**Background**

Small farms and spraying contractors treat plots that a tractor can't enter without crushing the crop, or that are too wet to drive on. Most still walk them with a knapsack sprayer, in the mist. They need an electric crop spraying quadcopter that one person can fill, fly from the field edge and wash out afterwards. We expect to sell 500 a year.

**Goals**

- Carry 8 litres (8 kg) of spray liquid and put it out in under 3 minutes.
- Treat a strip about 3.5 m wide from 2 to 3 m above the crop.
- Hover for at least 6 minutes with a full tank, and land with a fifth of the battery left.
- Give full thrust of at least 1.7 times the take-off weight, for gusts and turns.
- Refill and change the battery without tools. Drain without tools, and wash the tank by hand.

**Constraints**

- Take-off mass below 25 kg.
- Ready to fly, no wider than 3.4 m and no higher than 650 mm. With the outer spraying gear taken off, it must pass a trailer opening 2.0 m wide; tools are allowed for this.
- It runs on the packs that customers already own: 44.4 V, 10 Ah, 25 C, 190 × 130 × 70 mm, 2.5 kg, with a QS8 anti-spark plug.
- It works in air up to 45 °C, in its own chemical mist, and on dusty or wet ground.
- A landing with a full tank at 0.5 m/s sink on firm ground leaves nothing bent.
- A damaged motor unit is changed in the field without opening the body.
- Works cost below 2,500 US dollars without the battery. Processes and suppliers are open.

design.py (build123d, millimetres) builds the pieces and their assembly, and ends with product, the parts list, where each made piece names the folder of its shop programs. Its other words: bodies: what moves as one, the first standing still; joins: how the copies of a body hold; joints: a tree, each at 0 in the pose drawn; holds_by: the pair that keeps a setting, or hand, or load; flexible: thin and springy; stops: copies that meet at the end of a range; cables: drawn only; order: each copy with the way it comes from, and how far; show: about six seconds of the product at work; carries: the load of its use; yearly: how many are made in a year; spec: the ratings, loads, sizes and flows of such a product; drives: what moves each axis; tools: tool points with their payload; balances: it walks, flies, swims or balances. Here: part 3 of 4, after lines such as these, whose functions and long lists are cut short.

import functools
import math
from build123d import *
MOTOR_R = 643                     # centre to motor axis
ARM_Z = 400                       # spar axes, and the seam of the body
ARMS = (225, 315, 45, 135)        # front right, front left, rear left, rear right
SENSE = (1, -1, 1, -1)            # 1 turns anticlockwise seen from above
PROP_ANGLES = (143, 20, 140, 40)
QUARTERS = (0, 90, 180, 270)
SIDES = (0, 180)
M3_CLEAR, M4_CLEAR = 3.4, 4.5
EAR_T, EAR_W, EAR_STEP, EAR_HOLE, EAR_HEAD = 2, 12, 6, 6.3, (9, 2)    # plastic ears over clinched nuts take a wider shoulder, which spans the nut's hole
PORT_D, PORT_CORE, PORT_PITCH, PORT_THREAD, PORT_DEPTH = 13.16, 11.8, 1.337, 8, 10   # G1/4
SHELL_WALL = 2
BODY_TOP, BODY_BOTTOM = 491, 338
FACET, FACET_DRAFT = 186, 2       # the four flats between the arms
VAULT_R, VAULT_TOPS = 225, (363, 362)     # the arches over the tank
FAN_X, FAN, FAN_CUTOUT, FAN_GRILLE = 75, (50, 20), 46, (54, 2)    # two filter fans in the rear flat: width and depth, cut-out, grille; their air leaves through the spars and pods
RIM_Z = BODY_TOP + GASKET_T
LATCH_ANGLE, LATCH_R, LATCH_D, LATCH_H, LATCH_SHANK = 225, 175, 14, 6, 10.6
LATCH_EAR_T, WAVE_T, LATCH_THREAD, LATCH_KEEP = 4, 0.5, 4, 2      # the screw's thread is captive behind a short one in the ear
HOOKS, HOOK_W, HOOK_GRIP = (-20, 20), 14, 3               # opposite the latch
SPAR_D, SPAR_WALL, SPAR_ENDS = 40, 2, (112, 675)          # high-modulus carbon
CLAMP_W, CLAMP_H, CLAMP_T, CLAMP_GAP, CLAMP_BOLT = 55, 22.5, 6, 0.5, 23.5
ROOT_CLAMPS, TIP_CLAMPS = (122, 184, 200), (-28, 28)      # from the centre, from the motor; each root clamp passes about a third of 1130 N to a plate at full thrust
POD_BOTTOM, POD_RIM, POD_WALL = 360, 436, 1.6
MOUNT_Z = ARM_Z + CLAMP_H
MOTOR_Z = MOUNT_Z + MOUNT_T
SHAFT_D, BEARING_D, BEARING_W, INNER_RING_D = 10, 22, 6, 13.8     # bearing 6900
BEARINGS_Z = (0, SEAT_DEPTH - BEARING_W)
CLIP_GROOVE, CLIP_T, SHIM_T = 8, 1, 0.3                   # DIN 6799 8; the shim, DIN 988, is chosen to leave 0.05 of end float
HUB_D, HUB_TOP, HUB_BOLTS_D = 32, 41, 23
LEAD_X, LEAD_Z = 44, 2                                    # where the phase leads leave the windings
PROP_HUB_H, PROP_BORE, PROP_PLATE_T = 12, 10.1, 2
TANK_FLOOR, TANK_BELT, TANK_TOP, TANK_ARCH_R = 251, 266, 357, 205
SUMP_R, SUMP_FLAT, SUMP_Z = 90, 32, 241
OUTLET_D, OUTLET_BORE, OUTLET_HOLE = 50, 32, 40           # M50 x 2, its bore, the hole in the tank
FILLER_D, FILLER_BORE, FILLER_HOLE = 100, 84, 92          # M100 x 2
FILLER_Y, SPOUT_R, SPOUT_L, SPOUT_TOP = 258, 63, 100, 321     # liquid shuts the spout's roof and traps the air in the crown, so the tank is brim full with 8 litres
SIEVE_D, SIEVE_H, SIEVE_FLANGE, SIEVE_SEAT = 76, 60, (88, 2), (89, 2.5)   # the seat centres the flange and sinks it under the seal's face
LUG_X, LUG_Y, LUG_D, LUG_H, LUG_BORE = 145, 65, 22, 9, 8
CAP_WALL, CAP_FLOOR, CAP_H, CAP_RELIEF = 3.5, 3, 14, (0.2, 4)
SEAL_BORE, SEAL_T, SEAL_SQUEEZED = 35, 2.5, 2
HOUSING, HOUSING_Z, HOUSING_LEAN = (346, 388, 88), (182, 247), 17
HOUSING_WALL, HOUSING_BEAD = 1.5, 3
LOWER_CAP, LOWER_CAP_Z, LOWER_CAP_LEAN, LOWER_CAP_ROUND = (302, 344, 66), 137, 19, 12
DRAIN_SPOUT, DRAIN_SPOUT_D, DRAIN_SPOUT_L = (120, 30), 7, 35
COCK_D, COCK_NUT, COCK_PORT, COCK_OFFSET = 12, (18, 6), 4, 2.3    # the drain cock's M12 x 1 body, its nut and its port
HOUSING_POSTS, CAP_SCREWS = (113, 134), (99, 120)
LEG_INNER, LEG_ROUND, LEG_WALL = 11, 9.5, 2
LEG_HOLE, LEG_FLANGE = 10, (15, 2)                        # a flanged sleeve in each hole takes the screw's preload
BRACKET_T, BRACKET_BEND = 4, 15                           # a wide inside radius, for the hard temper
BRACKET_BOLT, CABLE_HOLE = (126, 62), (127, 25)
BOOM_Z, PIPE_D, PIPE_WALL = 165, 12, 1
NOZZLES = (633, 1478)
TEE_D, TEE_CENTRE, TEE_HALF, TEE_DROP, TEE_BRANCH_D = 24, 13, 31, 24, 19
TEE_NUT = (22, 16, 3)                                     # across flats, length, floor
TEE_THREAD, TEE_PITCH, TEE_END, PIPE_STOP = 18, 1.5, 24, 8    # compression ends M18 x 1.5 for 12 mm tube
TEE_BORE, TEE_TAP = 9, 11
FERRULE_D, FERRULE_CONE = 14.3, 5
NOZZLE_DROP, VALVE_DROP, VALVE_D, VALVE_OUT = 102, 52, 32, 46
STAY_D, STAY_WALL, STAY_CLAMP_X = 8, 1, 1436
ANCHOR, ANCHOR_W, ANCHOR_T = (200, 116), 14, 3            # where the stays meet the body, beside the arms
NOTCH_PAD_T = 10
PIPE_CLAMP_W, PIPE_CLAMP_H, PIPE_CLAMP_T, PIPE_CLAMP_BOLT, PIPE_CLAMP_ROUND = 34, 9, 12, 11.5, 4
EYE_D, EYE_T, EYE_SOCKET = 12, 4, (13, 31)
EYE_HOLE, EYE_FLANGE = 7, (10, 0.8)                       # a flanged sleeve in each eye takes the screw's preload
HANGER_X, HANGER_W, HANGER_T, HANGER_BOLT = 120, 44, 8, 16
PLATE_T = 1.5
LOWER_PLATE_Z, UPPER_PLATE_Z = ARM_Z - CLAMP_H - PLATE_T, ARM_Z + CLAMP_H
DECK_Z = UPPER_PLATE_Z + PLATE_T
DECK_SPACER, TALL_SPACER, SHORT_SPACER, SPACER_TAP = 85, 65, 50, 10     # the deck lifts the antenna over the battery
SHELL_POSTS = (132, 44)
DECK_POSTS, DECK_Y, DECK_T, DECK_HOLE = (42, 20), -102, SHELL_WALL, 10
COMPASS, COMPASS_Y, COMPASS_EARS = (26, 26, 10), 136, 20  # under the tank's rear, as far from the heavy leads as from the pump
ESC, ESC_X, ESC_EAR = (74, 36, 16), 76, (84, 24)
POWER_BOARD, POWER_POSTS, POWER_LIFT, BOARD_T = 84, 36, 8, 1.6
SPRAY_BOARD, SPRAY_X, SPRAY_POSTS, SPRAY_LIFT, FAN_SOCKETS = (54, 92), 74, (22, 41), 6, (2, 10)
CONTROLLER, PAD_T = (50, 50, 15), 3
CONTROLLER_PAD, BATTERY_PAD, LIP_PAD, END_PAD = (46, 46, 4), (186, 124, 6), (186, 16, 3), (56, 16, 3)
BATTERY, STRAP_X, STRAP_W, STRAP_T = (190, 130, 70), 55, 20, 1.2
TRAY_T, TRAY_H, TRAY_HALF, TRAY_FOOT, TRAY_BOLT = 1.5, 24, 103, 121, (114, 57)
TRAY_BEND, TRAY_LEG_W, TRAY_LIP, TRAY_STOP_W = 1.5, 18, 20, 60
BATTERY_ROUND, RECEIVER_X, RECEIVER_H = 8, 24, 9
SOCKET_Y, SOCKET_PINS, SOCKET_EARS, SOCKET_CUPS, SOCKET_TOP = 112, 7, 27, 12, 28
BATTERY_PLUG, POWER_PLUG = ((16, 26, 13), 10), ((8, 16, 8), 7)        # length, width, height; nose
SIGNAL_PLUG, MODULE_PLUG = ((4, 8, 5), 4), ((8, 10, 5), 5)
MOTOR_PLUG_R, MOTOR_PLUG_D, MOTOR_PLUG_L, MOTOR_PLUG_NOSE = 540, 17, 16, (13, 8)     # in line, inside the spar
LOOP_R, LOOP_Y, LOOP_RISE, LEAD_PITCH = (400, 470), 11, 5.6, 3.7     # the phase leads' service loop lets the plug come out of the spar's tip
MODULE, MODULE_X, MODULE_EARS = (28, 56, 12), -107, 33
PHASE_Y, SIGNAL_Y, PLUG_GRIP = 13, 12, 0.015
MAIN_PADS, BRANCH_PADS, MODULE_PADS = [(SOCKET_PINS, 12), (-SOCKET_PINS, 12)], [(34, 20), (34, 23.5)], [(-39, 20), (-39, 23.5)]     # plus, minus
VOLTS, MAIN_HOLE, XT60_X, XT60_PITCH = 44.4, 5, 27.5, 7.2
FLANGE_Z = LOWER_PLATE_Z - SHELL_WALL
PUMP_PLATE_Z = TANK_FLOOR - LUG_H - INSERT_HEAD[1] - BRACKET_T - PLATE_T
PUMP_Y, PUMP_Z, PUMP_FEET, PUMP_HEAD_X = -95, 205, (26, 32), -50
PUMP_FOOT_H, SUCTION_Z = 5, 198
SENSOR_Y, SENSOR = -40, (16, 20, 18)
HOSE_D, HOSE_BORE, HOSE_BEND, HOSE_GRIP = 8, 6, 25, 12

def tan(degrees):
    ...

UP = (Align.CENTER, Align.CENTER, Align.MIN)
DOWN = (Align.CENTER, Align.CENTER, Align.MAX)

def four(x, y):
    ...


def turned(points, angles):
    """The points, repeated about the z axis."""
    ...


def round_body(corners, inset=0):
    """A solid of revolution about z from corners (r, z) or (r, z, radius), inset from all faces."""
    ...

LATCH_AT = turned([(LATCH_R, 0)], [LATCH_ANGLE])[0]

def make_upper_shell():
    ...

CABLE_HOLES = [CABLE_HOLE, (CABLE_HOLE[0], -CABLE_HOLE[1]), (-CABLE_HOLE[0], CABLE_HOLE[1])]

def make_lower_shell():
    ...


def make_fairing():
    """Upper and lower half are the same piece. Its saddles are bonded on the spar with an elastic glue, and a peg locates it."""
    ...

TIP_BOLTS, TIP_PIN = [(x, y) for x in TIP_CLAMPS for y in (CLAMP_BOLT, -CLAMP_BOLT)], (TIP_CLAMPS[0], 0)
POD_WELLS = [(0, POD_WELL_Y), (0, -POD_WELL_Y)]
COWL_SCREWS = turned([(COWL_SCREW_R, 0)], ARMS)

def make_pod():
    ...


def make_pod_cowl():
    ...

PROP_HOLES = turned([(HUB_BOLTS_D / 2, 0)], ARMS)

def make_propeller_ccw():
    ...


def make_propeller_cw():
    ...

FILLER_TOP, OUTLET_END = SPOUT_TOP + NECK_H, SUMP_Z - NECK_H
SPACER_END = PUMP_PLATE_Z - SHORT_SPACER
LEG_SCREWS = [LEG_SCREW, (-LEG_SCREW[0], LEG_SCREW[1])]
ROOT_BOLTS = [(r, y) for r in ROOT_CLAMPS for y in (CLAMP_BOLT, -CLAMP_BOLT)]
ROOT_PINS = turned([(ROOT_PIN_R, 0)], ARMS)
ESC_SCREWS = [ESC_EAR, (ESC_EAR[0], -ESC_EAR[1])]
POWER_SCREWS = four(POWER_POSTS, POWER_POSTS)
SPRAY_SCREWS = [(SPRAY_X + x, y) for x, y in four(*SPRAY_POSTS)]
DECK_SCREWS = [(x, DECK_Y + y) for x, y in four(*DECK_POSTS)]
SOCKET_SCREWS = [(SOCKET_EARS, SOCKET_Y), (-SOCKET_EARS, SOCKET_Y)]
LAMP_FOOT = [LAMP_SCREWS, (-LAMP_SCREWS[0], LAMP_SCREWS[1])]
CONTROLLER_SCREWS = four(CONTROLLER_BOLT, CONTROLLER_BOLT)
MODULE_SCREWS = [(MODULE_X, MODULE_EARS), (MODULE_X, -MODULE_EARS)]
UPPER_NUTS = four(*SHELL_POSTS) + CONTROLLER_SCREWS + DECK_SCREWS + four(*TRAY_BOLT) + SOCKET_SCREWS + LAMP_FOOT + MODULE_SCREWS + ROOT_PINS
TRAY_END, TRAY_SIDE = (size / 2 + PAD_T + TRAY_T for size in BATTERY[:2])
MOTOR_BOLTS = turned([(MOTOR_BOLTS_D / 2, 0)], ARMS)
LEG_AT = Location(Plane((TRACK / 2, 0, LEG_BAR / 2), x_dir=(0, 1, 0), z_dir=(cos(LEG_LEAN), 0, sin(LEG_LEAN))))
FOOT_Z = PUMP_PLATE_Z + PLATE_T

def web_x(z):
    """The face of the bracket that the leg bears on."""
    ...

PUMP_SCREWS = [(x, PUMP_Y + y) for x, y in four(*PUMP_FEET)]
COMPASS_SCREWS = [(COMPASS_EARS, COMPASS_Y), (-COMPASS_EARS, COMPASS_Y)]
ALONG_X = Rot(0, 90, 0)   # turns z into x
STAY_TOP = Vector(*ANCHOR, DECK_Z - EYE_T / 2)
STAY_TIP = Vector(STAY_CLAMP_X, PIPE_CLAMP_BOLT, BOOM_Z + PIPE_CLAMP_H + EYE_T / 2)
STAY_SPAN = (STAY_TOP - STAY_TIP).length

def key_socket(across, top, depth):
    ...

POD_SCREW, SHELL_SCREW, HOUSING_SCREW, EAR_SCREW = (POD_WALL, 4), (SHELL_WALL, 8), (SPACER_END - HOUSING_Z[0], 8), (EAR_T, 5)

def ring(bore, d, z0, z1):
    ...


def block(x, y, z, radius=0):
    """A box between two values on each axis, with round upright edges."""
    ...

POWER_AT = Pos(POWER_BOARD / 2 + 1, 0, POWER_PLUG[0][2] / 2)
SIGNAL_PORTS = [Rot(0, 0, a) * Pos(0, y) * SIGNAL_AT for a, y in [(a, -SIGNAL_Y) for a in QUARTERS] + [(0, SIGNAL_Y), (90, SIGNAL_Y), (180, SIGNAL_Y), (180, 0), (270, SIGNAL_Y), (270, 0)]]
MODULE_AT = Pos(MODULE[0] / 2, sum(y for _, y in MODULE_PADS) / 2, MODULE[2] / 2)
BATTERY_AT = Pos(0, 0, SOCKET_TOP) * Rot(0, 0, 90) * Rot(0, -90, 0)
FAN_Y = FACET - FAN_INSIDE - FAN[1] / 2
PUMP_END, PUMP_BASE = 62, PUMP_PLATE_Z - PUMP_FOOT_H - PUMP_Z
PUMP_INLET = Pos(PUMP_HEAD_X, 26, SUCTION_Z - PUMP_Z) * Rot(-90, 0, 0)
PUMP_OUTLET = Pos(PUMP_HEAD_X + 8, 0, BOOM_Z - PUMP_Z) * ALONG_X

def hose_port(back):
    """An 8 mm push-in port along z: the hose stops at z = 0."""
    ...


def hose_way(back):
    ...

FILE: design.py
def make_pump():
    """Diaphragm pump about its shaft: motor, crank case, and a head with inlet, outlet and the cap of the bypass valve on its end."""
    drop = PUMP_Z - BOOM_Z
    with BuildPart() as pump:
        with Locations(ALONG_X):
            add(round_body([(0, -38), (22, -38), (22, -4), (21, -4), (21, PUMP_END, 3), (0, PUMP_END)]))
        add(block((PUMP_HEAD_X - 14, PUMP_HEAD_X + 14), (-24, 24), (-23, 23), 6))
        add(block((-PUMP_FEET[0] - 8, PUMP_FEET[0] + 8), (-PUMP_FEET[1] - 8, PUMP_FEET[1] + 8), (PUMP_BASE - 2, PUMP_BASE), 6))
        add(block((-30, 30), (-8, 8), (19, PUMP_BASE - 1)))
        with Locations((PUMP_HEAD_X, 0, -drop)):
            Cylinder(6, drop - 20, align=UP)
        with Locations(Pos(PUMP_HEAD_X - 14, 0) * ALONG_X):
            Cylinder(9, 12, align=DOWN)
        with Locations(PUMP_INLET):
            add(hose_port(4))
        with Locations(PUMP_OUTLET):
            add(hose_port(15))
        with Locations(ALONG_X):
            add(round_body([(0, -32), (18, -32), (18, -10), (3.05, -10), (3.05, -2), (16, -2), (16, 52), (3.05, 52), (3.05, PUMP_END), (0, PUMP_END)]), mode=Mode.SUBTRACT)
        with Locations(Pos(PUMP_HEAD_X, 0) * ALONG_X):
            Cylinder(17, 10, mode=Mode.SUBTRACT)
        with Locations(PUMP_INLET):
            add(hose_way(20), mode=Mode.SUBTRACT)
        with Locations(PUMP_OUTLET):
            add(hose_way(12), mode=Mode.SUBTRACT)
        with Locations((PUMP_HEAD_X, 0, -drop)):
            Cylinder(HOSE_BORE / 2 - 0.2, drop, align=UP, mode=Mode.SUBTRACT)
        with Locations(*[(x, y, PUMP_BASE) for x, y in four(*PUMP_FEET)]):
            Cylinder(M4_CLEAR / 2, 2, align=DOWN, mode=Mode.SUBTRACT)
    return pump.part


def make_pump_rotor():
    """Armature, shaft and the eccentric that strokes the diaphragm."""
    with BuildPart() as rotor:
        with Locations(ALONG_X):
            add(round_body([(0, -28), (3, -28), (3, -1.8), (6, -1.8), (6, 4), (15, 4), (15, 40), (6, 40), (6, 51.8), (3, 51.8), (3, PUMP_END - 3), (0, PUMP_END - 3)]))
        with Locations(Pos(-22, 0, 1.5) * ALONG_X):
            Cylinder(11, 8)
    return rotor.part


def make_pump_foot():
    return ring(M4_CLEAR, 12, 0, PUMP_FOOT_H)


def port_stem():
    """A male G1/4 end with its hexagon: the thread rises from z = 0."""
    with BuildPart() as stem:
        Cylinder(PORT_D / 2, PORT_THREAD, align=UP)
        add(key_socket(17, 0, 5))
    return stem.part


OUTLET_Z = OUTLET_END - SEAL_SQUEEZED - PORT_DEPTH
OUTLET_HALF = 10
OUTLET_PORTS = [Rot(0, 0, a) * Pos(OUTLET_HALF, 0, SUCTION_Z - OUTLET_Z) * ALONG_X for a in SIDES]
FEED_PORT = Pos(0, 0, -8) * Rot(180, 0, 0)


def make_outlet_tee():
    """One port feeds the pump, the other the drain cock."""
    drop = OUTLET_Z - SUCTION_Z
    with BuildPart() as tee:
        add(port_stem())
        Cylinder(6, drop, align=DOWN)
        with Locations(*OUTLET_PORTS):
            add(hose_port(OUTLET_HALF))
            add(hose_way(OUTLET_HALF), mode=Mode.SUBTRACT)
        with Locations((0, 0, -drop)):
            Cylinder(HOSE_BORE / 2 - 0.2, drop + PORT_THREAD, align=UP, mode=Mode.SUBTRACT)
    return tee.part


COCK_Z = BOOM_Z - PIPE_CLAMP_H
COCK_STOP, COCK_SEAT, COCK_END, COCK_DISC, COCK_LUG = 4, -6, -14, (9.4, 4), 2     # heights over its bracket; the spout's disc, and its lug that stops it open and shut


def make_drain_cock():
    """A bulkhead body with a push-in port on top; its way ends off centre, over the spout's disc."""
    disc, high = COCK_DISC
    with BuildPart() as cock:
        add(key_socket(14, COCK_STOP, COCK_STOP))
        Cylinder(COCK_D / 2, COCK_LUG - COCK_END, align=DOWN)
        add(block((-COCK_D, COCK_D), (-COCK_D, COCK_LUG / 2), (COCK_END - COCK_LUG, COCK_END)), mode=Mode.SUBTRACT)
        with Locations((0, 0, COCK_STOP)):
            add(hose_port(1))
            add(hose_way(COCK_STOP - COCK_SEAT - 2), mode=Mode.SUBTRACT)
        with Locations((COCK_OFFSET, 0, COCK_SEAT)):
            Cylinder(COCK_PORT / 2, -COCK_SEAT, align=UP, mode=Mode.SUBTRACT)
        add(round_body([(0, COCK_SEAT), (disc / 2, COCK_SEAT), (disc / 2, COCK_SEAT - high), (DRAIN_SPOUT_D / 2, COCK_SEAT - high), (DRAIN_SPOUT_D / 2, COCK_END - COCK_LUG), (0, COCK_END - COCK_LUG)]), mode=Mode.SUBTRACT)
    return cock.part


def make_drain_spout():
    """The cock's turning part: half a turn brings the hole in its disc under the body's."""
    (disc, high), r, end = COCK_DISC, DRAIN_SPOUT_D / 2, LOWER_CAP_Z - DRAIN_SPOUT_L - COCK_Z
    with BuildPart() as spout:
        add(round_body([(0, COCK_SEAT), (disc / 2, COCK_SEAT), (disc / 2, COCK_SEAT - high), (r, COCK_SEAT - high), (r, end), (r - 1.2, end), (r - 1.2, COCK_SEAT - 1), (0, COCK_SEAT - 1)]))
        with Locations((-COCK_OFFSET, 0, COCK_SEAT)):
            Cylinder(COCK_PORT / 2, high - 0.6, align=DOWN, mode=Mode.SUBTRACT)
        add(block((-r - COCK_LUG, 0.5 - r), (-COCK_LUG / 2, COCK_LUG / 2), (COCK_END - COCK_LUG, COCK_END - 0.2)))
        with Locations((0, 0, end)):
            with PolarLocations(r, 6):
                Box(1, 1, 15, align=UP)
    return spout.part


def make_cock_nut():
    across, high = COCK_NUT
    with BuildPart() as nut:
        add(key_socket(across, high, high))
        Cylinder(COCK_D / 2, high, align=UP, mode=Mode.SUBTRACT)
    return nut.part


def make_feed_fitting():
    with BuildPart() as fitting:
        add(port_stem())
        with Locations(FEED_PORT):
            add(hose_port(4))
            add(hose_way(8 + PORT_THREAD), mode=Mode.SUBTRACT)
    return fitting.part


def hose(start, corner, *rest):
    with BuildPart() as piece:
        with BuildLine() as path:
            FilletPolyline(start, corner, *rest, radius=HOSE_BEND)
        with BuildSketch(Plane(start, z_dir=Vector(corner) - Vector(start))):
            Circle(HOSE_D / 2)
            Circle(HOSE_BORE / 2, mode=Mode.SUBTRACT)
        sweep(path=path.line)
    return piece.part


def make_suction_hose():
    return hose((-OUTLET_HALF, 0, 0), (PUMP_HEAD_X, 0, 0), (PUMP_HEAD_X, PUMP_Y + PUMP_INLET.position.Y, 0))


def make_drain_hose():
    x, y = DRAIN_SPOUT
    return hose((OUTLET_HALF, 0, 0), (40, 0, 0), (75, y, 0), (x, y, 0), (x, y, COCK_Z + COCK_STOP - SUCTION_Z))


def make_pressure_hose():
    return hose((PUMP_OUTLET.position.X, PUMP_Y, 0), (0, PUMP_Y, 0), (0, FEED_PORT.position.Z - TEE_DROP, 0))


def make_strainer():
    """A coarse guard for the pump. Its flange lies inside the outlet cap's seal, and it is no higher than the cap, so both come out over the boom."""
    r, foot = OUTLET_BORE / 2 - 2, SEAL_BORE / 2 - 0.2
    with BuildPart() as mesh:
        add(round_body([(r - 1, 0), (foot, 0), (foot, SEAL_SQUEEZED), (r, SEAL_SQUEEZED), (r, CAP_H), (0, CAP_H), (0, CAP_H - 1), (r - 1, CAP_H - 1)]))
        with Locations((0, 0, 3)):
            with PolarLocations(r, 12):
                Box(4, 5, CAP_H - 5, align=UP, mode=Mode.SUBTRACT)
    return mesh.part


def make_filler_sieve():
    """It hangs by its flange, which lies on z = 0, and lifts out for rinsing. The tank's air leaves round the basket, through slots in the flange."""
    r, (flange, t) = SIEVE_D / 2, SIEVE_FLANGE
    with BuildPart() as mesh:
        add(round_body([(0, -SIEVE_H), (r, -SIEVE_H), (r, 0), (flange / 2, 0), (flange / 2, t), (r - 1, t), (r - 1, 1 - SIEVE_H), (0, 1 - SIEVE_H)]))
        with Locations((0, 0, 3 - SIEVE_H)):
            with PolarLocations(r, 12):
                Box(6, 15, SIEVE_H - 8, align=UP, mode=Mode.SUBTRACT)
        with BuildSketch():
            with PolarLocations((SIEVE_D + FILLER_BORE) / 4, 8):
                SlotOverall(12, 2.5, rotation=90)
        extrude(amount=t, mode=Mode.SUBTRACT)
    return mesh.part


TEE_SEAT, TEE_CONE, NUT_FLOOR = PIPE_D / 2 + 0.1, TEE_END - FERRULE_CONE, TEE_HALF - TEE_NUT[2]


def make_boom_tee():
    """Two compression ends along x, each with a stop for its pipe and a cone for its ferrule, and a G1/4 port below."""
    outside = [(TEE_D / 2, TEE_CENTRE, 2), (TEE_THREAD / 2, TEE_CENTRE), (TEE_THREAD / 2, TEE_END), (0, TEE_END)]
    inside = [(TEE_BORE / 2, PIPE_STOP), (TEE_SEAT, PIPE_STOP), (TEE_SEAT, TEE_CONE), (FERRULE_D / 2, TEE_END), (0, TEE_END)]
    with BuildPart() as tee:
        Cylinder(TEE_BRANCH_D / 2, TEE_DROP, align=DOWN)
        with Locations(ALONG_X):
            for half, mode in ((outside, Mode.ADD), (inside, Mode.SUBTRACT)):
                add(round_body([(c[0], -c[1], *c[2:]) for c in half[::-1]] + half), mode=mode)
        with Locations((0, 0, -TEE_DROP)):
            Cylinder(PORT_D / 2, TEE_TAP, align=UP, mode=Mode.SUBTRACT)
            Cylinder(TEE_BORE / 2 - 0.5, TEE_DROP, align=UP, mode=Mode.SUBTRACT)
    return tee.part


def make_tee_nut():
    """Along z, from the middle of its tee."""
    across, long, _ = TEE_NUT
    flat, start = across / 2, TEE_HALF - long
    with BuildPart() as nut:
        add(key_socket(across, TEE_HALF, long))
        add(round_body([(TEE_THREAD / 2, start), (flat - 0.5, start), (flat + 2, start + 1.5), (flat + 2, TEE_HALF - 4), (flat - 2, TEE_HALF), (TEE_SEAT, TEE_HALF), (TEE_SEAT, NUT_FLOOR),
                        (TEE_THREAD / 2, NUT_FLOOR)]), mode=Mode.INTERSECT)
    return nut.part


def make_tee_ferrule():
    """The nut drives it into the tee's cone, where it seals and grips the pipe."""
    return round_body([(PIPE_D / 2, TEE_CONE), (TEE_SEAT, TEE_CONE), (FERRULE_D / 2, TEE_END), (FERRULE_D / 2, NUT_FLOOR), (PIPE_D / 2, NUT_FLOOR)])


TIP_SEAT = 14 - NOZZLE_DROP
VALVE_AT = Pos(0, 0, -VALVE_DROP) * ALONG_X


def make_nozzle_body():
    """Below the boom's axis, with the anti-drip valve toward +x."""
    with BuildPart() as body:
        with Locations((0, 0, -TEE_DROP)):
            add(port_stem())
        add(round_body([(0, TIP_SEAT), (9, TIP_SEAT), (9, TIP_SEAT + 12), (7.5, TIP_SEAT + 14), (7.5, -14 - VALVE_DROP), (10, -12 - VALVE_DROP), (10, 12 - VALVE_DROP), (8, 15 - VALVE_DROP), (8, -TEE_DROP - 4), (0, -TEE_DROP - 4)]))
        with Locations(VALVE_AT):
            add(round_body([(0, 0), (9, 0), (9, 12), (13, 15), (13, 26), (0, 26)]))
            add(round_body([(0, 0), (2.5, 0), (2.5, 20), (10, 20), (10, 26), (0, 26)]), mode=Mode.SUBTRACT)
        add(round_body([(0, TIP_SEAT), (5.5, TIP_SEAT), (5.5, TIP_SEAT + 16), (3, TIP_SEAT + 18), (3, PORT_THREAD - TEE_DROP), (0, PORT_THREAD - TEE_DROP)]), mode=Mode.SUBTRACT)
    return body.part


def make_valve_cap():
    r = VALVE_D / 2
    with BuildPart() as cap:
        with Locations(VALVE_AT):
            add(round_body([(13, 16), (r, 16), (r, 32, 2), (r - 3, 34), (r - 5, VALVE_OUT, 6), (0, VALVE_OUT), (0, 27.5), (13, 27.5)]))
        with Locations(*[VALVE_AT * Rot(0, 0, a) * Pos(r, 0, 23) for a in range(0, 360, 45)]):
            Box(2.4, 2.5, 13)
    return cap.part


def make_diaphragm():
    with BuildPart() as disc:
        with Locations(VALVE_AT):
            add(round_body([(0, 26), (12.8, 26), (12.8, 27.5), (0, 27.5)]))
    return disc.part


def make_nozzle_nut():
    with BuildPart() as nut:
        add(round_body([(9, TIP_SEAT + 10), (9, TIP_SEAT - 3), (6.2, TIP_SEAT - 3), (6.2, TIP_SEAT - 7), (10, TIP_SEAT - 7), (12, TIP_SEAT - 3), (12, TIP_SEAT + 10)]))
        with Locations((0, 0, TIP_SEAT + 3)):
            with PolarLocations(12, 6):
                Box(2.6, 2.5, 11)
    return nut.part


def make_tip_filter():
    with BuildPart() as basket:
        add(round_body([(4, TIP_SEAT - 1), (7.5, TIP_SEAT - 1), (7.5, TIP_SEAT), (4.6, TIP_SEAT), (4.6, TIP_SEAT + 14), (0, TIP_SEAT + 14), (0, TIP_SEAT + 13), (4, TIP_SEAT + 13)]))
        with Locations((0, 0, TIP_SEAT + 7)):
            with PolarLocations(4.3, 6):
                Box(2, 2.4, 10, mode=Mode.SUBTRACT)
    return basket.part


def make_nozzle_tip():
    """A flat fan across the line of flight."""
    with BuildPart() as tip:
        add(round_body([(3, TIP_SEAT - 1), (7.5, TIP_SEAT - 1), (7.5, TIP_SEAT - 3), (6, TIP_SEAT - 3), (6, 4 - NOZZLE_DROP), (3.5, -NOZZLE_DROP), (0.7, -NOZZLE_DROP), (0.7, 3 - NOZZLE_DROP), (3, 5 - NOZZLE_DROP)]))
        with Locations((0, 0, -NOZZLE_DROP)):
            Box(12, 1, 4, mode=Mode.SUBTRACT)
    return tip.part


# ---------------------------------------------------------------- where each copy goes, in the order of assembly

PLACES, JOINS, ORDER = {}, [], []
ABOVE, BELOW = (0, 0, 1), (0, 0, -1)
FLIP = Rot(180, 0, 0)
HERE = Location()

def copies(piece, *places):
    """Notes the places of further copies of a piece, and gives their names."""
    have = PLACES.setdefault(piece, [])
    have.extend(places)
    return [f"{piece}-{k + 1}" for k in range(len(have) - len(places), len(have))]


def put(into, names, way=None, travel=0, **more):
    """Adds a step to a list of steps."""
    into.append({"put": list(names), **({"from": [round(v, 4) for v in way], "travel": travel} if way else {}), **more})
    return list(names)


def group(into, name, its_steps):
    into.append({"group": name, "steps": its_steps})
    return ["@" + name]


def join(names, other, how):
    JOINS.extend([name, other[k % len(other)], how] for k, name in enumerate(names))


def at(points, z, flipped=False, frame=HERE):
    return [frame * Pos(x, y, z) * (FLIP if flipped else HERE) for x, y in points]


def toward(frame, way=(1, 0, 0)):
    return tuple((frame * Pos(*way)).position - frame.position)


def clinch(into, d, places, plate, way):
    join(put(into, copies(f"Clinch nut M{d}", *places), way, 10), plate, "press")


ARM_AT = [Rot(0, 0, a) for a in ARMS]
POD_AT = [arm * Pos(MOTOR_R, 0) for arm in ARM_AT]
SECTOR_AT = [Rot(0, 0, a) for a in QUARTERS]
SIDE_AT = [Rot(0, 0, a) for a in SIDES]
COLOURS = ("Red", "Red", "Grey", "Grey")
ROTORS = ("front right rotor", "front left rotor", "rear left rotor", "rear right rotor")

# Tank, with its lugs, necks and caps
tank_steps = []
TANK = put(tank_steps, copies("Tank", HERE))
LUGS = put(tank_steps, copies("Tank lug", *at(four(LUG_X, LUG_Y), TANK_FLOOR - LUG_H)), BELOW, 20)
join(LUGS, TANK, "weld")
join(put(tank_steps, copies("Insert M5", *at(four(LUG_X, LUG_Y), TANK_FLOOR - LUG_H, True)), BELOW, 15), LUGS, "press")
for name, place in (("Tank neck", Pos(0, 0, SUMP_Z) * FLIP), ("Filler neck", Pos(0, FILLER_Y, SPOUT_TOP))):
    join(put(tank_steps, copies(name, place), toward(place, ABOVE), 15), TANK, "weld")
OUTLET_AT, FILLER_AT = Pos(0, 0, OUTLET_END - SEAL_SQUEEZED), Pos(0, FILLER_Y, FILLER_TOP + SEAL_SQUEEZED) * FLIP
for name, seal, place, way in (("Outlet cap", "Cap seal", OUTLET_AT, BELOW), ("Filler cap", "Filler seal", FILLER_AT, ABOVE)):
    cap_steps = []
    cap = put(cap_steps, copies(name, place))
    put(cap_steps, copies(seal, place), toward(place, ABOVE), 25)
    if way == BELOW:
        put(cap_steps, copies("Strainer", place), ABOVE, 25)
        put(cap_steps, copies("Outlet tee", Pos(0, 0, OUTLET_Z)), BELOW, 15)
    else:
        join(put(cap_steps, copies("Vent valve", place * Pos(0, 0, -CAP_FLOOR) * FLIP), ABOVE, 20), cap, "snap")
        join(put(tank_steps, copies("Filler sieve", Pos(0, FILLER_Y, FILLER_TOP - SIEVE_SEAT[1])), ABOVE, SIEVE_H + 10), ["Filler neck-1"], "rests")
    put(tank_steps, group(tank_steps, name.lower(), cap_steps), way, 40)

# Leg brackets and pump plate, screwed together into the tank's lugs
for k, side in enumerate(SIDE_AT):
    bracket_steps = []
    bracket = put(bracket_steps, copies("Leg bracket", side))
    clinch(bracket_steps, 4, at([BRACKET_BOLT, (BRACKET_BOLT[0], -BRACKET_BOLT[1])], FLANGE_Z - BRACKET_T, True, side), bracket, BELOW)
    clinch(bracket_steps, 5, at(LEG_SCREWS, -LEG_INNER - BRACKET_T, True, side * LEG_AT), bracket, toward(side * LEG_AT, BELOW))
    put(tank_steps, group(tank_steps, f"bracket {k + 1}", bracket_steps), toward(side), 100)
plate_steps = []
PUMP_PLATE = put(plate_steps, copies("Pump plate", Pos(0, 0, PUMP_PLATE_Z)))
clinch(plate_steps, 4, at(PUMP_SCREWS, FOOT_Z), PUMP_PLATE, ABOVE)
clinch(plate_steps, 3, at(four(*HOUSING_POSTS) + COMPASS_SCREWS, FOOT_Z), PUMP_PLATE, ABOVE)
put(plate_steps, copies("Boom hanger", *[side * Pos(HANGER_X, 0, BOOM_Z) * Location(Plane.YZ) for side in SIDE_AT]), BELOW, 15)
put(plate_steps, copies("Screw M4x12", *at(four(HANGER_X, HANGER_BOLT), FOOT_Z)), ABOVE, 20)
PUMP_AT = Pos(0, PUMP_Y, PUMP_Z)
put(plate_steps, copies("Pump foot", *at(PUMP_SCREWS, PUMP_PLATE_Z - PUMP_FOOT_H)), BELOW, 15)
put(plate_steps, copies("Pump", PUMP_AT) + copies("Pump rotor", PUMP_AT), BELOW, 30)
put(plate_steps, copies("Screw M4x12", *at(PUMP_SCREWS, PUMP_Z + PUMP_BASE - 2, True)), BELOW, 70)
put(plate_steps, copies("Short spacer", *at(four(*HOUSING_POSTS) + COMPASS_SCREWS, PUMP_PLATE_Z, True)), BELOW, 15)
put(plate_steps, copies("Compass", Pos(0, COMPASS_Y, SPACER_END)), BELOW, 15)
put(plate_steps, copies("Shell screw", *at(COMPASS_SCREWS, SPACER_END - SHELL_SCREW[0], True)), BELOW, 25)
put(tank_steps, group(tank_steps, "pump plate", plate_steps), BELOW, 70)
put(tank_steps, copies("Screw M5x12", *at(four(LUG_X, LUG_Y), PUMP_PLATE_Z, True)), BELOW, 100)
SUCTION = put(tank_steps, copies("Suction hose", Pos(0, 0, SUCTION_Z)), in_place="threaded")
join(SUCTION * 2, ["Outlet tee-1", "Pump-1"], "press")
join(put(tank_steps, copies("Level sensor", Pos(PUMP_HEAD_X, SENSOR_Y, SUCTION_Z)), BELOW, 20), SUCTION, "clamp")
put(tank_steps, copies("Pump housing", HERE), BELOW, 110)
put(tank_steps, copies("Housing screw", *at(four(*HOUSING_POSTS), HOUSING_Z[0], True)), BELOW, 30)


def put_tee(into, place, *way):
    """A tee goes on with its nuts loose; gives its ferrules toward +x and -x."""
    ends = [place * end * ALONG_X for end in SIDE_AT]
    ferrules = copies("Tee ferrule", *ends)
    put(into, copies("Boom tee", place) + ferrules + copies("Tee nut", *ends), *way)
    return ferrules


# The boom's feed and its two inner pipes, the drain cock, and the lower cap under them
BOOM_AT = [side * Pos(0, 0, BOOM_Z) for side in SIDE_AT]
boom_steps = []
FEED_AT = Pos(0, 0, BOOM_Z) * Rot(-90, 0, 0)
feed_ferrules = put_tee(boom_steps, FEED_AT)
put(boom_steps, copies("Feed fitting", FEED_AT * Pos(0, 0, -TEE_DROP)), (0, -1, 0), 15)
PIPES = [put(boom_steps, copies("Boom pipe", boom), toward(boom), 30)[0] for boom in BOOM_AT]
join(feed_ferrules, PIPES, "crimp")
put(tank_steps, group(tank_steps, "boom", boom_steps), BELOW, 40)
join(put(tank_steps, copies("Pipe clamp", *[boom * Pos(HANGER_X, 0) * FLIP for boom in BOOM_AT]), BELOW, 20), PIPES, "clamp")
put(tank_steps, copies("Screw M4x20", *at(four(HANGER_X, PIPE_CLAMP_BOLT)[1:], COCK_Z, True)), BELOW, 30)
cock_steps = []
COCK_AT = Pos(*DRAIN_SPOUT, COCK_Z)
put(cock_steps, copies("Drain bracket", Pos(HANGER_X, 0, COCK_Z - PLATE_T)))
put(cock_steps, copies("Drain cock", COCK_AT) + copies("Drain spout", COCK_AT), ABOVE, 65)
put(cock_steps, copies("Cock nut", COCK_AT * Pos(0, 0, -PLATE_T) * FLIP), BELOW, 65)
put(tank_steps, group(tank_steps, "drain cock", cock_steps), BELOW, 30)
put(tank_steps, copies("Screw M4x20", *at([(HANGER_X, PIPE_CLAMP_BOLT)], COCK_Z - PLATE_T, True)), BELOW, 30)
join(put(tank_steps, copies("Pressure hose", Pos(0, 0, BOOM_Z)), in_place="threaded") * 2, ["Feed fitting-1", "Pump-1"], "press")
join(put(tank_steps, copies("Drain hose", Pos(0, 0, SUCTION_Z)), in_place="threaded") * 2, ["Outlet tee-1", "Drain cock-1"], "press")
put(tank_steps, copies("Lower cap", HERE), BELOW, 90)
put(tank_steps, copies("Tapping screw", *at(four(*CAP_SCREWS), HOUSING_Z[0] - HOUSING_WALL, True)), BELOW, 65)
ORDER.extend(tank_steps)

# Legs
for k, side in enumerate(SIDE_AT):
    leg, leg_steps = side * LEG_AT, []
    inner = put(leg_steps, copies("Leg inner half", leg))
    join(put(leg_steps, copies("Leg outer half", leg), toward(leg, ABOVE), 20), inner, "weld")
    put(ORDER, group(ORDER, f"leg {k + 1}", leg_steps), toward(side), NOZZLES[0])
    put(ORDER, copies("Leg sleeve", *at(LEG_SCREWS, LEG_WALL, frame=leg)), toward(leg, ABOVE), 45)
    put(ORDER, copies("Screw M5x25", *at(LEG_SCREWS, LEG_WALL + LEG_FLANGE[1], frame=leg)), toward(leg, ABOVE), 55)

# Frame: lower plate, speed controllers, arms, upper plate, stay anchors, power board
frame_steps = []
LOWER_TOP = LOWER_PLATE_Z + PLATE_T
POWER_Z = LOWER_PLATE_Z + POWER_LIFT
LOWER_PLATE = put(frame_steps, copies("Lower plate", Pos(0, 0, LOWER_PLATE_Z)))
clinch(frame_steps, 3, at(turned(ROOT_BOLTS, ARMS) + turned(ESC_SCREWS, QUARTERS), LOWER_PLATE_Z, True), LOWER_PLATE, BELOW)
join(put(frame_steps, copies("Standoff M3x8", *at(POWER_SCREWS, LOWER_PLATE_Z)), BELOW, 15), LOWER_PLATE, "press")
join(put(frame_steps, copies("Cable bush", *at(CABLE_HOLES, LOWER_TOP)), ABOVE, 15), LOWER_PLATE, "press")
ESC_AT = [sector * Pos(0, 0, LOWER_TOP) for sector in SECTOR_AT]
put(frame_steps, copies("Speed controller", *ESC_AT), ABOVE, 20)
put(frame_steps, copies("Screw M3x6", *at(turned(ESC_SCREWS, QUARTERS), LOWER_TOP + 2)), ABOVE, 25)
ROOT_AT, SPARS = [arm * Pos(r, 0, ARM_Z) for r in ROOT_CLAMPS for arm in ARM_AT], []
put(frame_steps, copies("Spar clamp", *[root * FLIP for root in ROOT_AT]), ABOVE, 30)
for arm, colour, rotor in zip(ARM_AT, COLOURS, ROTORS):
    axis, arm_steps = arm * Pos(0, 0, ARM_Z), []
    spar = put(arm_steps, copies("Spar", axis))
    SPARS += spar
    for end, turn in zip(SPAR_ENDS, (Rot(0, -90, 0), ALONG_X)):
        mouth = axis * Pos(end, 0) * turn
        join(put(arm_steps, copies("Spar bush", mouth), toward(mouth, ABOVE), 15), spar, "press")
    for half, way in ((FLIP, BELOW), (HERE, ABOVE)):
        join(put(arm_steps, copies(f"{colour} fairing", axis * half), way, 30), spar, "glue")
    put(frame_steps, group(frame_steps, f"{rotor} arm", arm_steps), ABOVE, 50)
put(frame_steps, copies("Spar clamp", *ROOT_AT), ABOVE, 30)
put(frame_steps, copies("Frame spacer", *[place * Rot(0, -90, 0) for place in at(four(*BRACKET_BOLT), LOWER_TOP)]), ABOVE, 50)
upper_steps = []
UPPER_PLATE = put(upper_steps, copies("Upper plate", Pos(0, 0, UPPER_PLATE_Z)))
clinch(upper_steps, 3, at(UPPER_NUTS, UPPER_PLATE_Z, True), UPPER_PLATE, BELOW)
join(put(upper_steps, copies("Standoff M3x6", *at(SPRAY_SCREWS, UPPER_PLATE_Z)), BELOW, 15), UPPER_PLATE, "press")
put(upper_steps, copies("Grommet", *at(CABLE_HOLES, UPPER_PLATE_Z)), in_place="opened")
put(frame_steps, group(frame_steps, "upper plate", upper_steps), ABOVE, 20)
ANCHOR_AT = [side * place for side in SIDE_AT for place in (Pos(0, 0, DECK_Z), Pos(0, 0, DECK_Z + ANCHOR_T) * FLIP)]
ANCHORS = put(frame_steps, copies("Stay anchor", *ANCHOR_AT), ABOVE, 15)
put(frame_steps, copies("Screw M3x6", *at(ROOT_PINS, DECK_Z)), ABOVE, 15)
put(frame_steps, copies("Bolt M3x50", *at(turned(ROOT_BOLTS[:-2], ARMS), DECK_Z)), ABOVE, 60)
put(frame_steps, copies("Bolt M3x55", *at(turned(ROOT_BOLTS[-2:], ARMS), DECK_Z + ANCHOR_T)), ABOVE, 65)
board_steps = []   # with the battery's socket already on its main leads
POWER = put(board_steps, copies("Power board", Pos(0, 0, POWER_Z)))
BOARD_AT = [sector * Pos(0, 0, POWER_Z + BOARD_T) for sector in SECTOR_AT]
POWER_SOCKETS = put(board_steps, copies("Power socket", *BOARD_AT), ABOVE, 15)
join(POWER_SOCKETS, POWER, "solder")
SOCKET_AT = Pos(0, SOCKET_Y, DECK_Z)
put(frame_steps, group(frame_steps, "power board", board_steps) + copies("Battery socket", SOCKET_AT), ABOVE, 60)
put(frame_steps, copies("Screw M3x6", *at(POWER_SCREWS, POWER_Z + BOARD_T)), ABOVE, 55)
put(frame_steps, copies("Ear screw", *at(SOCKET_SCREWS, DECK_Z + EAR_T)), ABOVE, 40)
for board, socket in zip(BOARD_AT, POWER_SOCKETS):
    join(put(frame_steps, copies("Power plug", board * POWER_AT), toward(board), 9), [socket], "press")
LOWER_SHELL = put(ORDER, copies("Lower shell", HERE), ABOVE, 60)
join(put(ORDER, copies("Blanking plug", Pos(0, 0, max(VAULT_TOPS) + SHELL_WALL)), ABOVE, 15), LOWER_SHELL, "snap")
put(ORDER, copies("Shell sleeve", *at(four(*BRACKET_BOLT), FLANGE_Z)), ABOVE, 15)
put(ORDER, group(ORDER, "frame", frame_steps), ABOVE, 50)
put(ORDER, copies("Bolt M4x60", *at(four(*BRACKET_BOLT), DECK_Z)), ABOVE, 70)
join(put(ORDER, copies("Filter fan", *[Pos(x, FACET, ARM_Z) * Rot(-90, 0, 0) for x in (FAN_X, -FAN_X)]), ABOVE, 40), LOWER_SHELL, "glue")

# Electronics on the upper plate
CONTROLLER_Z = DECK_Z + PLATE_T + PAD_T
CONTROLLER_AT = Pos(0, 0, CONTROLLER_Z)
SPRAY_Z, SPACER_TOP = UPPER_PLATE_Z + SPRAY_LIFT, DECK_Z + DECK_SPACER
CONTROLLER_PLATE = put(ORDER, copies("Controller plate", Pos(0, 0, DECK_Z)), ABOVE, 15)
put(ORDER, copies("Screw M3x6", *at(CONTROLLER_SCREWS, DECK_Z + PLATE_T)), ABOVE, 15)
pad = put(ORDER, copies("Controller pad", Pos(0, 0, CONTROLLER_Z - PAD_T)), ABOVE, 10)
CONTROLLER_UNIT = put(ORDER, copies("Flight controller", CONTROLLER_AT), ABOVE, 20)
join(pad * 2, CONTROLLER_PLATE + CONTROLLER_UNIT, "glue")
for port in SIGNAL_PORTS:
    join(put(ORDER, copies("Signal plug", CONTROLLER_AT * port), toward(port), 6), CONTROLLER_UNIT, "press")
put(ORDER, copies("Spray board", Pos(SPRAY_X, 0, SPRAY_Z)), ABOVE, 20)
put(ORDER, copies("Screw M3x6", *at(SPRAY_SCREWS, SPRAY_Z + BOARD_T)), ABOVE, 25)
MODULE_PLACE = Pos(MODULE_X, 0, DECK_Z)
put(ORDER, copies("Power module", MODULE_PLACE) + copies("Status lamp", HERE), ABOVE, 45)
put(ORDER, copies("Ear screw", *at(MODULE_SCREWS + LAMP_FOOT, DECK_Z + EAR_T)), ABOVE, 35)
join(put(ORDER, copies("Module plug", MODULE_PLACE * MODULE_AT), (1, 0, 0), 8), ["Power module-1"], "press")
TRAY = put(ORDER, copies("Battery tray", Pos(0, 0, DECK_Z)), ABOVE, 40)
put(ORDER, copies("Screw M3x6", *at(four(*TRAY_BOLT), DECK_Z + TRAY_T)), ABOVE, 35)
join(put(ORDER, copies("Battery pad", Pos(0, 0, DECK_Z + TRAY_H)), ABOVE, 20), TRAY, "glue")
for sector, (name, out) in zip(SECTOR_AT, (("Lip pad", TRAY_SIDE), ("End pad", TRAY_END)) * 2):
    lip = sector * Pos(0, out - TRAY_T, DECK_Z + TRAY_H + TRAY_LIP - LIP_PAD[1] / 2) * Rot(90, 0, 0)
    join(put(ORDER, copies(name, lip), toward(lip, ABOVE), 10), TRAY, "glue")
put(ORDER, copies("Tall spacer", *at(four(*SHELL_POSTS), DECK_Z)) + copies("Deck spacer", *at(DECK_SCREWS, DECK_Z)), ABOVE, 20)
deck_steps = []
DECK = put(deck_steps, copies("Deck", Pos(0, DECK_Y, SPACER_TOP)))
join(put(deck_steps, copies("Antenna", Pos(0, DECK_Y, SPACER_TOP + DECK_T)), ABOVE, 15), DECK, "glue")
join(put(deck_steps, copies("Receiver", Pos(RECEIVER_X, DECK_Y, SPACER_TOP)), BELOW, 15), DECK, "glue")
put(ORDER, group(ORDER, "deck", deck_steps), ABOVE, 30)
put(ORDER, copies("Shell screw", *at(DECK_SCREWS, SPACER_TOP + DECK_T)), ABOVE, 25)

# Upper shell
for side, anchors in zip(SIDE_AT, (ANCHORS[:2], ANCHORS[2:])):
    pads = [side * Pos(FACET - NOTCH_PAD_T, way * ANCHOR[1], (ARM_Z + DECK_Z) / 2) * ALONG_X for way in (1, -1)]
    join(put(ORDER, copies("Notch pad", *pads), toward(side), 35), anchors, "glue")
shell_steps = []
UPPER_SHELL = put(shell_steps, copies("Upper shell", HERE))
join(put(shell_steps, copies("Insert M4", Pos(*LATCH_AT, BODY_TOP)), ABOVE, 15), UPPER_SHELL, "press")
put(ORDER, group(ORDER, "upper shell", shell_steps), ABOVE, 135)
put(ORDER, copies("Shell screw", *at(four(*SHELL_POSTS), BODY_TOP)), ABOVE, 20)
join(put(ORDER, copies("Canopy gasket", Pos(0, 0, BODY_TOP)), ABOVE, 20), UPPER_SHELL, "glue")

# Motors, each built on its plate and in its pod, plugged to its arm's leads outside the spar, and then slid on
BODIES, STATORS, RINGS = {}, [], []
PROP_AT = [Pos(pod.position.X, pod.position.Y, MOTOR_Z) * Rot(0, 0, a) for pod, a in zip(POD_AT, PROP_ANGLES)]
MOTOR_PLUG_Z = ARM_Z - SPAR_D / 2 + SPAR_WALL + MOTOR_PLUG_D / 2
for pod, spin, rotor, colour, spar in zip(POD_AT, PROP_AT, ROTORS, COLOURS, SPARS):
    motor, motor_steps, bell_steps, pod_steps = pod * Pos(0, 0, MOTOR_Z), [], [], []
    base = put(motor_steps, copies("Motor base", motor))
    upper, lower = (copies("Bearing outer ring", motor * Pos(0, 0, z)) + copies("Bearing inner ring", spin * Pos(0, 0, z)) for z in BEARINGS_Z[::-1])
    outer, turning = ([*rings] for rings in zip(upper, lower))
    put(motor_steps, upper, BELOW, 30)
    join(outer, base, "press")
    stator = put(motor_steps, copies("Stator", motor) + copies("Stator winding", motor), ABOVE, 30)[:1]
    join(stator, base, "glue")
    bell = put(bell_steps, copies("Motor bell", spin))
    magnets = put(bell_steps, copies("Magnet ring", spin), BELOW, 15)
    shaft = put(bell_steps, copies("Motor shaft", spin), ABOVE, 45)
    join(magnets, bell, "glue")
    join(shaft, bell, "press")
    join(turning, shaft, "press")
    put(motor_steps, group(motor_steps, f"{rotor} bell", bell_steps), ABOVE, 35)   # a tube in the empty seat backs the upper bearing's inner ring
    put(motor_steps, copies("Bearing sleeve", motor * Pos(0, 0, BEARING_W)), BELOW, 30)
    put(motor_steps, lower, BELOW, 30)   # pressed on both rings at once; the anvil backs the shaft, and by three pins through the bell's vents the base
    turning += put(motor_steps, copies("Shim", spin * Pos(0, 0, -SHIM_T)), BELOW, 10)
    clip = put(motor_steps, copies("Clip", spin * Pos(0, 0, -SHIM_T - CLIP_T)), toward(spin, (-1, 0, 0)), 40)
    join(clip, shaft, "snap")
    mount = put(pod_steps, copies("Motor plate", pod * Pos(0, 0, MOUNT_Z)))
    clinch(pod_steps, 3, at(TIP_BOLTS, MOTOR_Z, frame=pod), mount, ABOVE)
    put(pod_steps, group(pod_steps, f"{rotor} motor", motor_steps), ABOVE, 15)
    put(pod_steps, copies("Screw M4x10", *at(MOTOR_BOLTS, MOUNT_Z, True, pod)), BELOW, 15)
    put(pod_steps, copies("Spar clamp", *at([(x, 0) for x in TIP_CLAMPS], ARM_Z, frame=pod)), BELOW, 25)
    put(pod_steps, copies("Pin clamp", *at([TIP_PIN], ARM_Z, True, pod)) + copies("Spar clamp", *at([(TIP_CLAMPS[1], 0)], ARM_Z, True, pod)), BELOW, 25)
    put(pod_steps, copies("Bolt M3x50", *at(TIP_BOLTS, ARM_Z - CLAMP_H, True, pod)), BELOW, 55)
    put(pod_steps, copies(f"{colour} pod", pod), BELOW, 75)
    put(pod_steps, copies("Pod screw", *at(POD_WELLS, MOUNT_Z - POD_WALL, True, pod)), BELOW, 75)
    put(pod_steps, copies(f"{colour} cowl", pod), ABOVE, 45)
    put(pod_steps, copies("Pod screw", *at(COWL_SCREWS, MOTOR_Z + POD_WALL, frame=pod)), ABOVE, 40)
    plug_steps, inside = [], pod * Pos(MOTOR_PLUG_R - MOTOR_R, 0, MOTOR_PLUG_Z)
    socket = put(plug_steps, copies("Motor socket", inside))
    join(put(plug_steps, copies("Motor plug", inside), toward(pod), 12), socket, "press")
    put(ORDER, group(ORDER, f"{rotor} plug", plug_steps), path=[[0, 0, ARM_Z - MOTOR_PLUG_Z], [round(v, 2) for v in toward(pod, (SPAR_ENDS[1] - MOTOR_PLUG_R + 25, 0, 0))]])
    join(socket, [spar], "rests")
    put(ORDER, group(ORDER, f"{rotor} pod", pod_steps), toward(pod), 100)
    put(ORDER, copies("Screw M3x4", *at([TIP_PIN], ARM_Z - CLAMP_H, True, pod)), BELOW, 30)
    BODIES[rotor] = turning + bell + magnets + shaft + clip
    STATORS += stator
    RINGS += magnets

# Nozzles and stays. Each tee is turned until its nozzle points down, and then its nuts are tightened
NOZZLE_PARTS = ("Nozzle body", "Valve diaphragm", "Valve cap", "Tip filter", "Nozzle tip", "Nozzle nut")
for k, (boom, pipe) in enumerate(zip(BOOM_AT, PIPES)):
    for x, (name, start) in zip(NOZZLES, (("Outer boom pipe", HERE), ("Boom plug", Pos(PIPE_STOP, 0) * ALONG_X))):
        place = boom * Pos(x, 0)
        outward, inward = put_tee(ORDER, place, toward(boom), 35)
        put(ORDER, [copies(part, place)[0] for part in NOZZLE_PARTS], BELOW, 15)
        following = put(ORDER, copies(name, place * start), toward(boom), 30)[0]
        join([inward, outward], [pipe, following], "crimp")
        pipe = following
    for half, flipped, way in (("Pipe saddle", True, BELOW), ("Pipe clamp", False, ABOVE)):
        put(ORDER, copies(half, *at([(STAY_CLAMP_X, 0)], 0, flipped, boom)), way, 15)
    for mirrored in (1, -1):
        tip, top = ((SIDE_AT[k] * Pos(p.X, mirrored * p.Y, p.Z)).position for p in (STAY_TIP, STAY_TOP))
        along = (top - tip).normalized()
        line = Location(Plane(tip, x_dir=along, z_dir=along.cross(Vector(ABOVE).cross(along))))
        stay_steps = []
        stay = put(stay_steps, copies("Stay", line * Pos(EYE_SOCKET[0], 0)))
        join(put(stay_steps, copies("Stay eye", line), tuple(-along), 25) + put(stay_steps, copies("Stay eye", line * Pos(STAY_SPAN, 0) * Rot(0, 180, 0)), tuple(along), 25), stay, "glue")
        put(ORDER, group(ORDER, f"stay {stay[0][-1]}", stay_steps), path=[[0, math.copysign(ANCHOR_W + 1, top.Y), 0], [0, 0, 20]])
        put(ORDER, copies("Eye sleeve", Pos(tip) * Pos(0, 0, EYE_T / 2)), ABOVE, 15)
        put(ORDER, copies("Screw M4x20", Pos(tip) * Pos(0, 0, EYE_T / 2 + EYE_FLANGE[1])), ABOVE, 30)
        put(ORDER, copies("Screw M4x14", Pos(top.X, top.Y, DECK_Z + ANCHOR_T)), ABOVE, 20)
        for name, z in (("Eye sleeve", DECK_Z - EYE_T), ("Lock nut M4", DECK_Z - EYE_T - EYE_FLANGE[1])):
            put(ORDER, copies(name, *at([(top.X, top.Y)], z, True)), path=[[0, 0, -45], [math.copysign(120, top.X), 0, 0]])

# Battery and canopy
BATTERY_Z = DECK_Z + TRAY_H + PAD_T
PACK = put(ORDER, copies("Battery", Pos(0, 0, BATTERY_Z)), ABOVE, 80)
join(put(ORDER, copies("Battery strap", *at([(STRAP_X, 0), (-STRAP_X, 0)], DECK_Z)), in_place="wound"), PACK, "tie")
join(put(ORDER, copies("Battery plug", SOCKET_AT * BATTERY_AT), ABOVE, 60), ["Battery socket-1"], "press")
canopy_steps = []
RIM_AT = Rot(0, 0, LATCH_ANGLE - 180)
RIM = put(canopy_steps, copies("Canopy rim", RIM_AT))
join(put(canopy_steps, copies("Canopy", HERE), ABOVE, 15), RIM, "glue")
put(ORDER, group(ORDER, "canopy", canopy_steps), path=[[round(v, 3) for v in toward(RIM_AT, (-HOOK_GRIP - 4, 0, 0))], [0, 0, 50]])
put(ORDER, copies("Wave washer", Pos(*LATCH_AT, RIM_Z + LATCH_EAR_T)), ABOVE, 15)
put(ORDER, copies("Latch screw", Pos(*LATCH_AT, RIM_Z + LATCH_EAR_T + WAVE_T)), ABOVE, 25)

# Propellers
for spin, rotor, colour, sense in zip(PROP_AT, ROTORS, COLOURS, SENSE):
    hub = spin * Pos(0, 0, HUB_TOP)
    BODIES[rotor] += put(ORDER, copies(f"{colour} propeller {'CCW' if sense > 0 else 'CW'}", hub), ABOVE, 20)
    BODIES[rotor] += put(ORDER, copies("Propeller plate", hub * Pos(0, 0, PROP_HUB_H)), ABOVE, 10)
    BODIES[rotor] += put(ORDER, copies("Bolt M3x20", *at(PROP_HOLES, PROP_HUB_H + PROP_PLATE_T, frame=hub)), ABOVE, 30)


# ---------------------------------------------------------------- leads

def lead(d, colour, corners, frame=HERE):
    """A lead through corners, each rounded to a little over three diameters."""
    points = [(frame * Pos(*c)).position for c in corners]
    ways = [(b - a).normalized() for a, b in zip(points, points[1:])]
    through = [(points[0], ways[0])]
    for point, before, after in zip(points[1:], ways, ways[1:]):
        reach = 3.1 * d * tan(before.get_angle(after) / 2)
        through += [(point - before * reach, before), (point + after * reach, after)]
    through.append((points[-1], ways[-1]))
    through = [p for p, q in zip(through, [(Vector(0, 0, -1), None)] + through) if (p[0] - q[0]).length > 0.5]
    return {"d": d, "finish": f"{colour} rubber", "through": [["airframe", [round(v, 2) for v in p], [round(v, 3) for v in way]] for p, way in through]}


POWER_TOP, SPRAY_TOP = POWER_Z + BOARD_T, SPRAY_Z + BOARD_T
PLUG_Z, SIGNAL_Z = POWER_TOP + POWER_PLUG[0][2] / 2, CONTROLLER_Z + CONTROLLER[2] / 2
SIGNAL_END = CONTROLLER[0] / 2 + SIGNAL_PLUG[0][0]
SPRAY_IN, SPRAY_OUT, SPRAY_WIRE_Z = SPRAY_X - SPRAY_BOARD[0] / 2, SPRAY_X + SPRAY_BOARD[0] / 2, SPRAY_TOP + 4
MAIN_Z, ARCH_Z, MODULE_Z = UPPER_PLATE_Z - 6, PLUG_Z + 22, DECK_Z + MODULE[2] / 2
MODULE_END = MODULE_X + MODULE[0] / 2
CABLES = []
for (x, y), (bx, by), (mx, my), colour in zip(MAIN_PADS, BRANCH_PADS, MODULE_PADS, ("red", "black")):
    top = DECK_Z + SOCKET_TOP + BATTERY_PLUG[0][0]
    CABLES.append(lead(6.3, colour, [(x, BATTERY[1] / 2, top + 24), (x, SOCKET_Y, top + 24), (x, SOCKET_Y, top)]))
    CABLES.append(lead(6.3, colour, [(x, SOCKET_Y, DECK_Z + SOCKET_CUPS), (x, SOCKET_Y, MAIN_Z), (x, y, MAIN_Z), (x, y, POWER_TOP)]))
    CABLES.append(lead(1.8, colour, [(bx, by, POWER_TOP), (bx, by, SPRAY_WIRE_Z), (SPRAY_IN + 1, by, SPRAY_WIRE_Z)]))
    CABLES.append(lead(1.8, colour, [(mx, my, POWER_TOP), (mx, my, MODULE_Z), (MODULE_END + MODULE_PLUG[0][0], my, MODULE_Z)]))
CABLES.append(lead(2, "white", [(x, -SIGNAL_Y, z) for x, z in ((-SIGNAL_END, SIGNAL_Z), (-60, SIGNAL_Z), (-80, MODULE_Z), (MODULE_END, MODULE_Z))]))
for sector, arm in zip(SECTOR_AT, (sector * Rot(0, 0, 45) for sector in SECTOR_AT)):
    back = POWER_AT.position.X + POWER_PLUG[0][0]
    for y, colour in ((XT60_PITCH / 2, "red"), (-XT60_PITCH / 2, "black")):   # an arch gives the plug its travel
        CABLES.append(lead(3.5, colour, [(x, y, z) for x, z in ((back, PLUG_Z), (back + 12, PLUG_Z), (back + 12, ARCH_Z), (ESC_X + 14, ARCH_Z), (ESC_X + 14, LOWER_TOP + ESC[2]))], sector))
    CABLES.append(lead(2, "white", [(x, -SIGNAL_Y, z) for x, z in ((SIGNAL_END, SIGNAL_Z), (37, SIGNAL_Z), (37, ARM_Z + 9), (ESC_X + 6, ARM_Z + 9), (ESC_X + 6, LOWER_TOP + ESC[2]))], sector))
    for k, colour in ((-1, "blue"), (0, "yellow"), (1, "black")):
        start, level, (near, far), end = LOWER_TOP + ESC[2] / 2 + 4 * k, ARM_Z + LEAD_PITCH * k, LOOP_R, MOTOR_PLUG_R - MOTOR_PLUG_L
        low, high, last = level - LOOP_RISE, level + LOOP_RISE, MOTOR_PLUG_Z + LEAD_PITCH * k
        spar = [(72, -7, ARM_Z + 4 * k), (ROOT_CLAMPS[-1], -7, ARM_Z + 4 * k), (ROOT_CLAMPS[-1] + 50, -LOOP_Y, low), (far, -LOOP_Y, low), (far, LOOP_Y, low), (near, LOOP_Y, high), (near, -LOOP_Y, high),
                (far + 8, -LOOP_Y, high), (end - 8, 0, last), (end, 0, last)]
        spar = [(*turned([(r, y)], [45])[0], z) for r, y, z in spar]
        CABLES.append(lead(3.5, colour, [(ESC_X, PHASE_Y, start), (spar[0][0], PHASE_Y, start), *spar], sector))
        tail = ((MOTOR_PLUG_R + MOTOR_PLUG_L, MOTOR_PLUG_Z), (MOTOR_R - 60, MOTOR_PLUG_Z), (MOTOR_R, ARM_Z), (MOTOR_R + LEAD_X, ARM_Z), (MOTOR_R + LEAD_X, MOTOR_Z + LEAD_Z))
        CABLES.append(lead(3.5, colour, [(r, 5.5 * k, z) for r, z in tail], arm))
for y, way in zip(FAN_SOCKETS, ([(144, FAN_SOCKETS[0]), (144, 104), (FAN_X, FAN_Y)], [(140, FAN_SOCKETS[1]), (140, 100), (90, 150), (-50, 150), (-FAN_X, FAN_Y)])):
    CABLES.append(lead(1.8, "black", [(*p, SPRAY_TOP + 3) for p in ((SPRAY_OUT - 1, y), *way)] + [(*way[-1], ARM_Z + FAN[0] / 2)]))
CABLES.append(lead(2, "white", [(SIGNAL_END, SIGNAL_Y, SIGNAL_Z), (SIGNAL_END + 4, SIGNAL_Y, SIGNAL_Z), (SPRAY_IN + 1, SIGNAL_Y, SPRAY_TOP + 3)]))
CABLES.append(lead(2.5, "black", [(0, -SIGNAL_END, SIGNAL_Z), (0, DECK_Y, SIGNAL_Z), (0, DECK_Y, SPACER_TOP + DECK_T)]))
CABLES.append(lead(2, "white", [(SIGNAL_Y, -SIGNAL_END, SIGNAL_Z), (SIGNAL_Y, -50, SIGNAL_Z), (RECEIVER_X, DECK_Y, SIGNAL_Z), (RECEIVER_X, DECK_Y, SPACER_TOP - RECEIVER_H)]))
CABLES.append(lead(2, "black", [(-SIGNAL_Y, SIGNAL_END, SIGNAL_Z), (-SIGNAL_Y, 60, SIGNAL_Z), (-38, 90, SIGNAL_Z), (-38, 140, SIGNAL_Z + 4), (0, 168, SIGNAL_Z + 4), (0, 168, DECK_Z + EAR_T)]))
UNDER_TANK = FOOT_Z + 6.5
PAST_TANK = [(CABLE_HOLE[0], FLANGE_Z - 12), *[(web_x(z) - 3, z) for z in (343, UNDER_TANK)]]   # from a bush, through the gap in a leg bracket
for d, y, rest in ((4, -CABLE_HOLE[1], [(82, -CABLE_HOLE[1], UNDER_TANK), (82, -CABLE_HOLE[1], PUMP_Z + 10), (82, PUMP_Y, PUMP_Z + 10), (PUMP_END, PUMP_Y, PUMP_Z + 10)]),
                   (3, CABLE_HOLE[1], [(82, CABLE_HOLE[1], UNDER_TANK), (82, CABLE_HOLE[1], SUCTION_Z + 20),
                                       *[(x, SENSOR_Y, SUCTION_Z + z) for x, z in ((40, 20), (-20, 20), (-20, -6), (PUMP_HEAD_X + SENSOR[0] / 2, -6))]])):
    down = [(SPRAY_OUT - 1, SPRAY_WIRE_Z), (110, SPRAY_WIRE_Z + 5), (CABLE_HOLE[0], SPRAY_WIRE_Z + 5), *PAST_TANK]
    CABLES.append(lead(d, "black", [(x, y, z) for x, z in down] + rest))
OVER_MODULE, COMPASS_Z = DECK_Z + MODULE[2] + 4, SPACER_END - COMPASS[2] / 2
CABLES.append(lead(2.5, "black", [(-SIGNAL_END, 0, SIGNAL_Z), (-60, 0, SIGNAL_Z), (-80, 0, OVER_MODULE),
                                  *[(-x, CABLE_HOLE[1], z) for x, z in ((CABLE_HOLE[0], OVER_MODULE), *PAST_TANK, (82, UNDER_TANK), (82, SUCTION_Z + 20))],
                                  (0, 100, SUCTION_Z + 20), (0, 100, COMPASS_Z), (0, COMPASS_Y - COMPASS[1] / 2, COMPASS_Z)]))


def placed(piece, shape):
    return [place * shape for place in PLACES[piece]]

if __name__ == "__main__":
    fairing = make_fairing()
    pod = make_pod()
    pod_cowl = make_pod_cowl()
    propeller_ccw = make_propeller_ccw()
    propeller_cw = make_propeller_cw()
    assembly = Compound(children=[
        *placed("Upper shell", make_upper_shell()),  # Upper shell
        *placed("Lower shell", make_lower_shell()),  # Lower shell
